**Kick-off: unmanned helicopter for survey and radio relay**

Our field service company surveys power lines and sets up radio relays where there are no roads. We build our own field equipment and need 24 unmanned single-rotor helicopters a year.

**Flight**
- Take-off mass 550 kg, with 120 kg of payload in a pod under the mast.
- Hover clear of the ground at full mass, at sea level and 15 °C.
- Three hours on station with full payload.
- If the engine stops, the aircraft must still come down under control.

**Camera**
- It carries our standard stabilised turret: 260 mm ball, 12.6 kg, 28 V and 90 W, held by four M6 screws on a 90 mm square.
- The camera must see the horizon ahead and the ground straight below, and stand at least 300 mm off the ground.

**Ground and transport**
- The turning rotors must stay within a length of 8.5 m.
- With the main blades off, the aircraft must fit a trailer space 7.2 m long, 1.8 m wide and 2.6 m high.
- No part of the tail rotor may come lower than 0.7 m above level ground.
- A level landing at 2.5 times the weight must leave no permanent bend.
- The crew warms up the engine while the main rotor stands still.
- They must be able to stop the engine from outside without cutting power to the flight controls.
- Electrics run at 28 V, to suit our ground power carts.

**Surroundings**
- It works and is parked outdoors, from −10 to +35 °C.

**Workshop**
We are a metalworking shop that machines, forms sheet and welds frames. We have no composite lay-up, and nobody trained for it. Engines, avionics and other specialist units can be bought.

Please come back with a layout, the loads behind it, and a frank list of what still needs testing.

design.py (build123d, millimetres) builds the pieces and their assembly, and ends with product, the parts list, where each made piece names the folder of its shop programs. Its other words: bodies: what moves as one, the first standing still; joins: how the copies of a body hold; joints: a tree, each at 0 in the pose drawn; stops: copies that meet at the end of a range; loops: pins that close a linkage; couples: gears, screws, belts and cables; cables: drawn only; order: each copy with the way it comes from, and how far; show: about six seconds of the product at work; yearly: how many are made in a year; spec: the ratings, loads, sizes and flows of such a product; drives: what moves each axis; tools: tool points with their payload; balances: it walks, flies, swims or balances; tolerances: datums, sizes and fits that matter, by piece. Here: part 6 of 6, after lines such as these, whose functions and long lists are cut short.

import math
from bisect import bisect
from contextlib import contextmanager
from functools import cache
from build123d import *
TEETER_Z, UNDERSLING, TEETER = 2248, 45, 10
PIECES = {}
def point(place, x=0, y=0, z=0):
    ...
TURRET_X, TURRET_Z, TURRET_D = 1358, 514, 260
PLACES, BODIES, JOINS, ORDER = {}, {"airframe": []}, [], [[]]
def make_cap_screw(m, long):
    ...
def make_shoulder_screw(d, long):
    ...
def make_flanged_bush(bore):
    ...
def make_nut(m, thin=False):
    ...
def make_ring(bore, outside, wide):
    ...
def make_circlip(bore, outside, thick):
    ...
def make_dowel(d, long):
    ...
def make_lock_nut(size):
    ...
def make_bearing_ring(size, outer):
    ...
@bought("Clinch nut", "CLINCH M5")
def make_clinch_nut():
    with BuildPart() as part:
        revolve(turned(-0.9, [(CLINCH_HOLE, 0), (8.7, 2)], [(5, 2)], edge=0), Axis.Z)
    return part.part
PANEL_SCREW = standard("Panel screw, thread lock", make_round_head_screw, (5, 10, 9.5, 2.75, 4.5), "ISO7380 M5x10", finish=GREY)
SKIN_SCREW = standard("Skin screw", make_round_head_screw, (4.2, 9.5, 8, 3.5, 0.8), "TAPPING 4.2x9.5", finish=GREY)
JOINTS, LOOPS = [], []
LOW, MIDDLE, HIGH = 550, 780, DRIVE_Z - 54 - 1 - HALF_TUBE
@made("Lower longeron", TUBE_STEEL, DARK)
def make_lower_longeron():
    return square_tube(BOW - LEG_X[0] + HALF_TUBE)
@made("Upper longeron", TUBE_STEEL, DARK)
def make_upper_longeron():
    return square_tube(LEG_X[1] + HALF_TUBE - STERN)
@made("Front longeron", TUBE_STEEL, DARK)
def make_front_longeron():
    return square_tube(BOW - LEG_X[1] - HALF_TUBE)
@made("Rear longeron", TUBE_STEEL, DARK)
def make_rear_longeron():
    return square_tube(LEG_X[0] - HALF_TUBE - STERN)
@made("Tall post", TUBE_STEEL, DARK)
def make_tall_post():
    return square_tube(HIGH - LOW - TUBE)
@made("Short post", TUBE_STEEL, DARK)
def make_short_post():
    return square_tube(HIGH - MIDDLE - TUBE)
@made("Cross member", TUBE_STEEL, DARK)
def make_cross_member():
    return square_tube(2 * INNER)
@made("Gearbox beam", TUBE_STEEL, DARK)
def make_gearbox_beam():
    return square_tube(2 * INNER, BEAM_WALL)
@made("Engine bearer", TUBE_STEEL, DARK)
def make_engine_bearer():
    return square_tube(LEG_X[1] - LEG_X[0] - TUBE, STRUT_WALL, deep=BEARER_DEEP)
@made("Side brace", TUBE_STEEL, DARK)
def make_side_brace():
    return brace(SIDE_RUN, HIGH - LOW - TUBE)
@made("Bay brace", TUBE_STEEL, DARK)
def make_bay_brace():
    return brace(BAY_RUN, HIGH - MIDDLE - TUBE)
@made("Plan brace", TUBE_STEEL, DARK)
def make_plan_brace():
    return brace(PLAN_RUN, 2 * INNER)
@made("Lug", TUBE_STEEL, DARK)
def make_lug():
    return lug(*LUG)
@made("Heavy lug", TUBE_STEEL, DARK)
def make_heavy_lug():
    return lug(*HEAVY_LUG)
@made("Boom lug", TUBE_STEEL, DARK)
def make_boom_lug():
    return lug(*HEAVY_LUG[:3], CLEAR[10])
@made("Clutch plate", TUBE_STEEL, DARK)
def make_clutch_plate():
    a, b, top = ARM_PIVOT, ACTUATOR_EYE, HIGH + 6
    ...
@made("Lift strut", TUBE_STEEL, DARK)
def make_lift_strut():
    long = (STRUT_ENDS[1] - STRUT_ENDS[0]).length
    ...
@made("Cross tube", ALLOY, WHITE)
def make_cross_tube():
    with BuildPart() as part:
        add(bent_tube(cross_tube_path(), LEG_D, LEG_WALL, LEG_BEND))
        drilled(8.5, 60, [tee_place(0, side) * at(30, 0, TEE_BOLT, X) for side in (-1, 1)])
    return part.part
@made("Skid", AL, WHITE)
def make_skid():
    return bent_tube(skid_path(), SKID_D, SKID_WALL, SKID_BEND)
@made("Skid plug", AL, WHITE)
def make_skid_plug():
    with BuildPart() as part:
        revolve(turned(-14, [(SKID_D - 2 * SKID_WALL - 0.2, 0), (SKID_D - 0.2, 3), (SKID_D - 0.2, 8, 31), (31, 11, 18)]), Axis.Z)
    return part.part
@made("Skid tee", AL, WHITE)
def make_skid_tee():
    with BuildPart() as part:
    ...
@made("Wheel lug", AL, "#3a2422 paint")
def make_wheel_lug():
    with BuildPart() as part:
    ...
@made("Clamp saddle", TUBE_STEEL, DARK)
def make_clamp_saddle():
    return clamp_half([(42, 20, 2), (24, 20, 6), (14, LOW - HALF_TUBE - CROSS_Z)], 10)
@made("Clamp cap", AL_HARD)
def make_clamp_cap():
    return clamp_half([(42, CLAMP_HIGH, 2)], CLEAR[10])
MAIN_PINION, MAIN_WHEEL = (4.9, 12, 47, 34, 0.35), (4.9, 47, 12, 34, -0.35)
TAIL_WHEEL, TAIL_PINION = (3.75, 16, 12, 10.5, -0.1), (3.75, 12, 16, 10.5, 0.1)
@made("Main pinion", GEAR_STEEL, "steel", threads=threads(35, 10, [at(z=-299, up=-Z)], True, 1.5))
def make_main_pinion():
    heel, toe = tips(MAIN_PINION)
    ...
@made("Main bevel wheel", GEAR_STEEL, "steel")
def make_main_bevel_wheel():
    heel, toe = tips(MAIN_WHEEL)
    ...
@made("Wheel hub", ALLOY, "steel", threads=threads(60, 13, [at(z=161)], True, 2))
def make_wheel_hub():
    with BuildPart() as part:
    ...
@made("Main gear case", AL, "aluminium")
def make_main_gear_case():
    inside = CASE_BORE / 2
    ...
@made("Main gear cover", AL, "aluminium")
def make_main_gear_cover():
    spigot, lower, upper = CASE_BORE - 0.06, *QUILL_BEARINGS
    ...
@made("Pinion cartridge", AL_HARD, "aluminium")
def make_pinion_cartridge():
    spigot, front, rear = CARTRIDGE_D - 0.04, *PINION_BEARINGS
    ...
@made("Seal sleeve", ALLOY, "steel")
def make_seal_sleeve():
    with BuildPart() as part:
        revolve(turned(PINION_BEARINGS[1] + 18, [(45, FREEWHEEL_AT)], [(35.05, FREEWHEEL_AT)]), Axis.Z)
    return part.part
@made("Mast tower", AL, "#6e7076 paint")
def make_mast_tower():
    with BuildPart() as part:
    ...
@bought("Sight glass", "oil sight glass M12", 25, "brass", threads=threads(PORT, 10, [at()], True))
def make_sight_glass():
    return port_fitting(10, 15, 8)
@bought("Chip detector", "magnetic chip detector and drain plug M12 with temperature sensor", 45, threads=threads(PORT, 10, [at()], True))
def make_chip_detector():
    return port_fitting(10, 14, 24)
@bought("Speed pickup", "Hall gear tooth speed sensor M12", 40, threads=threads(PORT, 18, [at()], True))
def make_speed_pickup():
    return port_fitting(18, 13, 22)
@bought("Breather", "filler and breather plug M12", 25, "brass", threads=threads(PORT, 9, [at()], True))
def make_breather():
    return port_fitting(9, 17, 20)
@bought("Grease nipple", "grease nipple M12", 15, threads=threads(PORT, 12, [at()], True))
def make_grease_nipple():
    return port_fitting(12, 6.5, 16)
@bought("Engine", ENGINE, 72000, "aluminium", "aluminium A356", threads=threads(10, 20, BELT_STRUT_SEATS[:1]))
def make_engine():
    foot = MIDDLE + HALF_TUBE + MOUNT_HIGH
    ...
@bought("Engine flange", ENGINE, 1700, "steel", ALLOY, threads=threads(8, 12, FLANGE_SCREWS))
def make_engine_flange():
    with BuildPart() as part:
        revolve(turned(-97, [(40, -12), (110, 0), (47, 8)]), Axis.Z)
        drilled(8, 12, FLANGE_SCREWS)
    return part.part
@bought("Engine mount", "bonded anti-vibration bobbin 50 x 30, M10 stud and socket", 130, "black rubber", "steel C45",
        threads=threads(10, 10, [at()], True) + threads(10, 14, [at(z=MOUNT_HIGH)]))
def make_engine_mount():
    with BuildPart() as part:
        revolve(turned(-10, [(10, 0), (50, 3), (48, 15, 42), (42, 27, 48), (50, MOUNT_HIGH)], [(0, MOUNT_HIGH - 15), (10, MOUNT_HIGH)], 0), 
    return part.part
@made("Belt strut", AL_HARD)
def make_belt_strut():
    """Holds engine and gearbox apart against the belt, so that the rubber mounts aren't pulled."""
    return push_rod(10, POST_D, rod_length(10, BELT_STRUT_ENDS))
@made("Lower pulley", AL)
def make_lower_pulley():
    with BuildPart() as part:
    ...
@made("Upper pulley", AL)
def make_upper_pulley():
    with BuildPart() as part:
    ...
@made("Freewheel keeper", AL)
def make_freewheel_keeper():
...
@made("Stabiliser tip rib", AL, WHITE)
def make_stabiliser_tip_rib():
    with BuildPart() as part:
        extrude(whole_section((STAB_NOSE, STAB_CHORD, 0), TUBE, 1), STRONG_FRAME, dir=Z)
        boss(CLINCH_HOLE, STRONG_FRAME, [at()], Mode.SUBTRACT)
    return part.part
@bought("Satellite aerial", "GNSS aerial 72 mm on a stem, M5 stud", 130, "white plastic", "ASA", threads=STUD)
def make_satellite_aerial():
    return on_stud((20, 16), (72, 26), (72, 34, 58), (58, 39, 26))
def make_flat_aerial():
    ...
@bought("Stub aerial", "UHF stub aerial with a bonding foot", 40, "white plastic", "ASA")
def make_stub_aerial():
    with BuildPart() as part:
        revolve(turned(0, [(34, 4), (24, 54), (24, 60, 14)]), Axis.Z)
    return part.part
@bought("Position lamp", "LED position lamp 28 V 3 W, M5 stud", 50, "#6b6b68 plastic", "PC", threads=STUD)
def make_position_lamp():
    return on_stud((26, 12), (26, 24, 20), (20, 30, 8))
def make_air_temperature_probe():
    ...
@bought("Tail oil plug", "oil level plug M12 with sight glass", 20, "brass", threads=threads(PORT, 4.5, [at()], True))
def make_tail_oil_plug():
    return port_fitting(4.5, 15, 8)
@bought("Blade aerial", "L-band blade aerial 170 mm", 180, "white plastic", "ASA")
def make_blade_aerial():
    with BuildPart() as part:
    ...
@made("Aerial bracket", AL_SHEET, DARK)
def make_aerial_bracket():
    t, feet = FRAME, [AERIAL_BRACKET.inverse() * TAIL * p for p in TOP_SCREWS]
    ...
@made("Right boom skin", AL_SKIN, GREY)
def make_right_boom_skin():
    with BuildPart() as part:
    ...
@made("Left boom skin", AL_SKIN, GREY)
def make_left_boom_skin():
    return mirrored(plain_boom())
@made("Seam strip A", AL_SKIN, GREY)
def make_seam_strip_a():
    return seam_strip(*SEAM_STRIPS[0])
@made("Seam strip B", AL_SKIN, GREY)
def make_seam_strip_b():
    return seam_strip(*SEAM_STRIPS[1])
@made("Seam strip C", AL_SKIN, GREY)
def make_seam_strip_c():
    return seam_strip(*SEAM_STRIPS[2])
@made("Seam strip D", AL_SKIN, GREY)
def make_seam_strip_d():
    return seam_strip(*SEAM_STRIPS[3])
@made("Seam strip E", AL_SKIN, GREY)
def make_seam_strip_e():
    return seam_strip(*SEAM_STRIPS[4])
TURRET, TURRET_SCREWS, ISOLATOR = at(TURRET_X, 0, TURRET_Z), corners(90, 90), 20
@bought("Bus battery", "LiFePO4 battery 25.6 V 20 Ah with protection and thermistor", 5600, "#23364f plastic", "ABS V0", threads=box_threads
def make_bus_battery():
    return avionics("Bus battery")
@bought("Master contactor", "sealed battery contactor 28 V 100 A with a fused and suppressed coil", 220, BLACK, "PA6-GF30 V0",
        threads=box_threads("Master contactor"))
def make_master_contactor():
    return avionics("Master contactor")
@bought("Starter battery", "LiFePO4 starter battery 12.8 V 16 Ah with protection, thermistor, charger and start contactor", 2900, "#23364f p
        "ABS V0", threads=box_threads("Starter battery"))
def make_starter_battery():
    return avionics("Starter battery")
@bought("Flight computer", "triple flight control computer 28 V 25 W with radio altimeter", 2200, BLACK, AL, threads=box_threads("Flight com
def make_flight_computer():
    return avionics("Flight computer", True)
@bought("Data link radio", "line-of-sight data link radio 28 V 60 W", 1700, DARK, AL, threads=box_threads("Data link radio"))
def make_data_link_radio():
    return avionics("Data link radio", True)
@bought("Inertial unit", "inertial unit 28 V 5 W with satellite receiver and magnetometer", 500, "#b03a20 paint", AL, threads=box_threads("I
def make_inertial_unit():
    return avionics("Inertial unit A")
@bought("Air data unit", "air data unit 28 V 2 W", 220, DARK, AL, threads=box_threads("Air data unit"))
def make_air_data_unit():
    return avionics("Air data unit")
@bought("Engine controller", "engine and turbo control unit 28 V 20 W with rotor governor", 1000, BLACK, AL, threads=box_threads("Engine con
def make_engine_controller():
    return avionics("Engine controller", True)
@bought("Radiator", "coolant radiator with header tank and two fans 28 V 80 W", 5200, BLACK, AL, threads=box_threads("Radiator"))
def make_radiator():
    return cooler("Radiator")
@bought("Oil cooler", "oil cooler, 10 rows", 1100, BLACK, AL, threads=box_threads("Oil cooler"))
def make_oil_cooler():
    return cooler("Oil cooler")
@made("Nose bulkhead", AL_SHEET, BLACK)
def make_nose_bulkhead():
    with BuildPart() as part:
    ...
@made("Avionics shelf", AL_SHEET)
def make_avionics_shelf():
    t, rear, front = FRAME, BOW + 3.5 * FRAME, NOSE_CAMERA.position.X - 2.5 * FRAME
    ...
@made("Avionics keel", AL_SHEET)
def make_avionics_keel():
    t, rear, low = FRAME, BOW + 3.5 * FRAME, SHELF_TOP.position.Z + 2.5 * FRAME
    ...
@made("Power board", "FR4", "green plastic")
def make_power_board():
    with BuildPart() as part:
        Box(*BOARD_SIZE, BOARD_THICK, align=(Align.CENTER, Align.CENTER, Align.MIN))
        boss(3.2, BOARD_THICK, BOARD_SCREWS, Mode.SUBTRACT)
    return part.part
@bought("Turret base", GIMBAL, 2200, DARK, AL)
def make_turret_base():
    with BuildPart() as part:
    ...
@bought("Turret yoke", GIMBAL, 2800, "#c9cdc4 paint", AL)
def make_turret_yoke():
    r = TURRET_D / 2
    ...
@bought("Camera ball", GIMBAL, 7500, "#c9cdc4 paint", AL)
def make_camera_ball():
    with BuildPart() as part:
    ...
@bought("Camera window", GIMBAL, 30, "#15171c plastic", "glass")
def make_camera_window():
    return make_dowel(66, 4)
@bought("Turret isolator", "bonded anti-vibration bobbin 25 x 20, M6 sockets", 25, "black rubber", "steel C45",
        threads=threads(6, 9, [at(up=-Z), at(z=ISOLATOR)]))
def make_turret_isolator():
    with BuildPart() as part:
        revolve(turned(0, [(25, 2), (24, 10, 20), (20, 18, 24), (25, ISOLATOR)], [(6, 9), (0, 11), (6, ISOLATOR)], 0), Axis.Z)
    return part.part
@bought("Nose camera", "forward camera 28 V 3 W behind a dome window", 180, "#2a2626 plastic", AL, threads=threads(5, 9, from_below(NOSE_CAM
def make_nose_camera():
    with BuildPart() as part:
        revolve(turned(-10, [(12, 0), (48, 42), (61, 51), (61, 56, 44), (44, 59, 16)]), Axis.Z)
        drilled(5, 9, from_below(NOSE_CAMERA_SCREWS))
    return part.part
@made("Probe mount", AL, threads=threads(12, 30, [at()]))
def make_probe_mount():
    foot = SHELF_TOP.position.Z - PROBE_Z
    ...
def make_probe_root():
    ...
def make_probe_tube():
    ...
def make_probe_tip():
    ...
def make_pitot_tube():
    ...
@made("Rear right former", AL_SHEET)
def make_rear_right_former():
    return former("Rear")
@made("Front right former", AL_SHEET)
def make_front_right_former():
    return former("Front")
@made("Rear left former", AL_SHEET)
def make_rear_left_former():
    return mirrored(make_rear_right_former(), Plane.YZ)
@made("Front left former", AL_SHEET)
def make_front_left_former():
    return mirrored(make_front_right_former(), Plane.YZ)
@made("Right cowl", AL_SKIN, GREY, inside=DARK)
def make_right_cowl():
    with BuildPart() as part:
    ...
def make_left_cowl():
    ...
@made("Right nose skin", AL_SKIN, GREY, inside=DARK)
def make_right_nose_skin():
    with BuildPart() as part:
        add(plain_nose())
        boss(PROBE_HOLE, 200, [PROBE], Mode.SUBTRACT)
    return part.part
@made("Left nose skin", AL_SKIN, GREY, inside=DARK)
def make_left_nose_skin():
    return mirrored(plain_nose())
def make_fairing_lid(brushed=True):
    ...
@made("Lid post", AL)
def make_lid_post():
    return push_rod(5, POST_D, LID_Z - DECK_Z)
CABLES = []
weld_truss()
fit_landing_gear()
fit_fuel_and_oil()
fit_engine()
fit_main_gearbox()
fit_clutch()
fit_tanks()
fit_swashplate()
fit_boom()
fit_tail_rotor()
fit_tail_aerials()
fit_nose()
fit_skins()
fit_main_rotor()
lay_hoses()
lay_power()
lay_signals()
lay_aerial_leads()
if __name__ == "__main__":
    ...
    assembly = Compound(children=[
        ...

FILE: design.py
        *[place * make_left_cowl() for place in PLACES["Left cowl"]],  # Left cowl
        *[place * make_air_temperature_probe() for place in PLACES["Air temperature probe"]],  # Air temperature probe
        *[place * make_flat_aerial() for place in PLACES["Flat aerial"]],  # Flat aerial
        *[place * make_probe_root() for place in PLACES["Probe root"]],  # Probe root
        *[place * make_probe_tube() for place in PLACES["Probe tube"]],  # Probe tube
        *[place * make_probe_tip() for place in PLACES["Probe tip"]],  # Probe tip
        *[place * make_pitot_tube() for place in PLACES["Pitot tube"]],  # Pitot tube
        *[place * make_fairing_lid() for place in PLACES["Fairing lid"]],  # Fairing lid
        *[place * make_hub_block() for place in PLACES["Hub block"]],  # Hub block
        *[place * make_mast_cap() for place in PLACES["Mast cap"]],  # Mast cap
        *[place * make_dowel(12, 60) for place in PLACES["Dowel 12x60"]],  # Dowel 12x60
        *[place * make_hub_plate() for place in PLACES["Hub plate"]],  # Hub plate
        *[place * make_flanged_bush(20) for place in PLACES["Teeter bush"]],  # Teeter bush
        *[place * make_shoulder_screw(20, 100) for place in PLACES["Shoulder screw 20x100"]],  # Shoulder screw 20x100
        *[place * make_ring(20, 28, 1.5) for place in PLACES["Shim washer 20"]],  # Shim washer 20
        *[place * make_nut(16) for place in PLACES["Locking nut M16"]],  # Locking nut M16
        *[place * make_spindle() for place in PLACES["Spindle"]],  # Spindle
        *[place * make_radius_ring() for place in PLACES["Radius ring"]],  # Radius ring
        *[place * make_grip_retainer() for place in PLACES["Grip retainer"]],  # Grip retainer
        *[place * make_bearing_ring("NA4906", False) for place in PLACES["Bearing NA4906 inner ring"]],  # Bearing NA4906 inner ring
        *[place * make_bearing_ring("NA4906", True) for place in PLACES["Bearing NA4906 outer ring"]],  # Bearing NA4906 outer ring
        *[place * make_circlip(42, 49.5, 1.75) for place in PLACES["Circlip 47"]],  # Circlip 47
        *[place * make_spindle_spacer() for place in PLACES["Spindle spacer"]],  # Spindle spacer
        *[place * make_bearing_ring("7206", False) for place in PLACES["Bearing 7206 inner ring"]],  # Bearing 7206 inner ring
        *[place * make_bearing_ring("7206", True) for place in PLACES["Bearing 7206 outer ring"]],  # Bearing 7206 outer ring
        *[place * make_lock_nut("KMT6") for place in PLACES["Lock nut KMT6"]],  # Lock nut KMT6
        *[place * make_blade_grip() for place in PLACES["Blade grip"]],  # Blade grip
        *[place * make_pitch_horn() for place in PLACES["Pitch horn"]],  # Pitch horn
        *[place * make_cap_screw(6, 40) for place in PLACES["Screw M6x40, thread lock"]],  # Screw M6x40, thread lock
        *[place * make_cap_screw(10, 110) for place in PLACES["Screw M10x110, thread lock"]],  # Screw M10x110, thread lock
        *[place * make_nut(10) for place in PLACES["Locking nut M10"]],  # Locking nut M10
        *[place * make_pitch_link() for place in PLACES["Pitch link"]],  # Pitch link
        *[place * make_main_rotor_blade() for place in PLACES["Main rotor blade"]],  # Main rotor blade
        *[place * make_root_bar() for place in PLACES["Root bar"]],  # Root bar
        *[place * make_balance_rod() for place in PLACES["Balance rod"]],  # Balance rod
        *[place * make_tip_bar() for place in PLACES["Tip bar"]],  # Tip bar
        *[place * make_swept_tip() for place in PLACES["Swept tip"]],  # Swept tip
        *[place * make_main_root_closure() for place in PLACES["Main root closure"]],  # Main root closure
        *[place * make_cap_screw(12, 60) for place in PLACES["Screw M12x60, thread lock"]],  # Screw M12x60, thread lock
        *[place * make_nut(12) for place in PLACES["Locking nut M12"]],  # Locking nut M12
    ])

product = {
    "name": "Unmanned single-rotor helicopter",
    "yearly": 24,
    "pieces": PIECES,
    "bodies": BODIES,
    "joins": JOINS,
    "joints": JOINTS,
    "loops": LOOPS,
    "couples": [
        {"follows": "input shaft", "drive": "engine", "between": ["Upper pulley-1", "Lower pulley-1"], "belt": "Drive belt-1"},
        {"follows": "mast", "drive": "input shaft", "ratio": MAIN_PINION[1] / MAIN_WHEEL[1], "between": ["Main bevel wheel-1", "Main pinion-1"]},
        {"follows": "tail rotor", "drive": "input shaft", "ratio": TAIL_WHEEL[1] / TAIL_PINION[1], "between": ["Tail pinion-1", "Tail input gear-1"]},
    ],
    "stops": [{"joint": "teeter", "at": TEETER, "between": ["Spindle-1", "Hub block-1"]},
            {"joint": "teeter", "at": -TEETER, "between": ["Spindle-2", "Hub block-1"]},
            *({"joint": "tail teeter", "at": side * TAIL_TEETER, "between": ["Tail hub-1", "Tail rotor shaft-1"]} for side in (-1, 1))],

    "drives": [
        {"joint": "engine", "by": ["Engine-1", "Engine flange-1"], "rated": 310, "peak": 340, "speed": 14320},  # 2387 rpm: 609 at the mast, 3183 at the tail
        *({"joint": f"servo {k}", "by": [f"Swashplate servo-{k}", f"Swashplate servo output-{k}"], "rated": 30, "peak": 60, "speed": 150} for k in (1, 2, 3)),
        *({"joint": name, "by": [f"Flat servo-{k}", f"Flat servo output-{k}"], "rated": 15, "peak": 25, "speed": 150}
                for k, name in ((1, "throttle servo"), (2, "tail servo"))),
        {"joint": "clutch", "by": ["Clutch actuator-1", "Clutch actuator rod-1"], "rated": 1500, "peak": 2000, "speed": 5, "brake": True},
        {"joint": "camera pan", "by": ["Turret base-1", "Turret yoke-1"], "rated": 2, "peak": 5, "speed": 60},
        {"joint": "camera tilt", "by": ["Turret yoke-1", "Camera ball-1"], "rated": 2, "peak": 5, "speed": 60},
    ],
    "balances": True,
    "tolerances": {"together": [["Mast", "Hub block"], ["Mast", "Wheel hub"], ["Hub plate", "Spindle"]]},
    # The payload, a relay or survey pod, hangs under the mast from four lugs on the lower longerons.
    "tools": [{"on": "Camera ball-1", "at": point(TURRET, TURRET_D / 2), "payload_kg": 0}, {"on": "Lower longeron-1", "at": [0, 0, LOW], "payload_kg": 120}],
    # Rails
    #   28 V bus on the power board, 23 A in flight and 40 A at most: from the engine's generator, with the bus battery floating on it, or from the ground socket.
    #   The bus battery reaches the board through the master contactor, whose coil it feeds through the master switch on the service panel.
    #   28 V engine rail, 5 A: from the bus through relay K1, whose coil is fed through the stop button. The button cuts ignition and fuel pumps; the servos stay live.
    #   12.8 V, 120 A for seconds: starter battery, through its own contactor, to the starter, and back by the engine's earth lead. It is charged from the bus.
    # Each of the board's twelve outlets has its own fuse, and a four-core cable with 28 V, return and the CAN pair
    #   servos 1 to 3, tail servo, throttle servo, clutch actuator and turret: each has its driver and encoders inside, and takes its orders on CAN
    #   radiator fans, data link radio, starter battery and flight computer
    #   engine controller: ignition, crank encoder and engine sensors by the engine loom; both fuel pumps; both level senders
    # The flight computer feeds and reads both inertial units, the air data unit with its temperature probe, both speed pickups, the chip detector,
    # the nose camera and both lamps. Coaxial leads join the inertial units and the radio to their aerials.
    # Fuel, oil and coolant hoses, the pitot line and the throttle cable are listed as cables too, and their clips aren't drawn
    "cables": CABLES,
    "order": ORDER[0],
    "show": [
        {"move": {"engine": 700, "throttle servo": 30}, "seconds": 1.5, "steady": True},
        {"move": {"engine": 2100, "servo 1": -18, "servo 2": -18, "servo 3": -18, "tail servo": 16, "camera tilt": -50}, "seconds": 1.5, "steady": True},
        {"move": {"engine": 3500, "servo 1": -14, "servo 2": 16, "servo 3": -14, "tail servo": -12, "camera pan": -80}, "seconds": 1.5, "steady": True},
        {"move": {"engine": 4943, "servo 1": 0, "servo 2": 0, "servo 3": 0, "tail servo": 0, "camera pan": 0, "camera tilt": 0},
                "seconds": 1.5, "steady": True},
    ],
    "spec": {"grams": 340000, "volts": 28, "use": "vehicle, outdoor"},
}
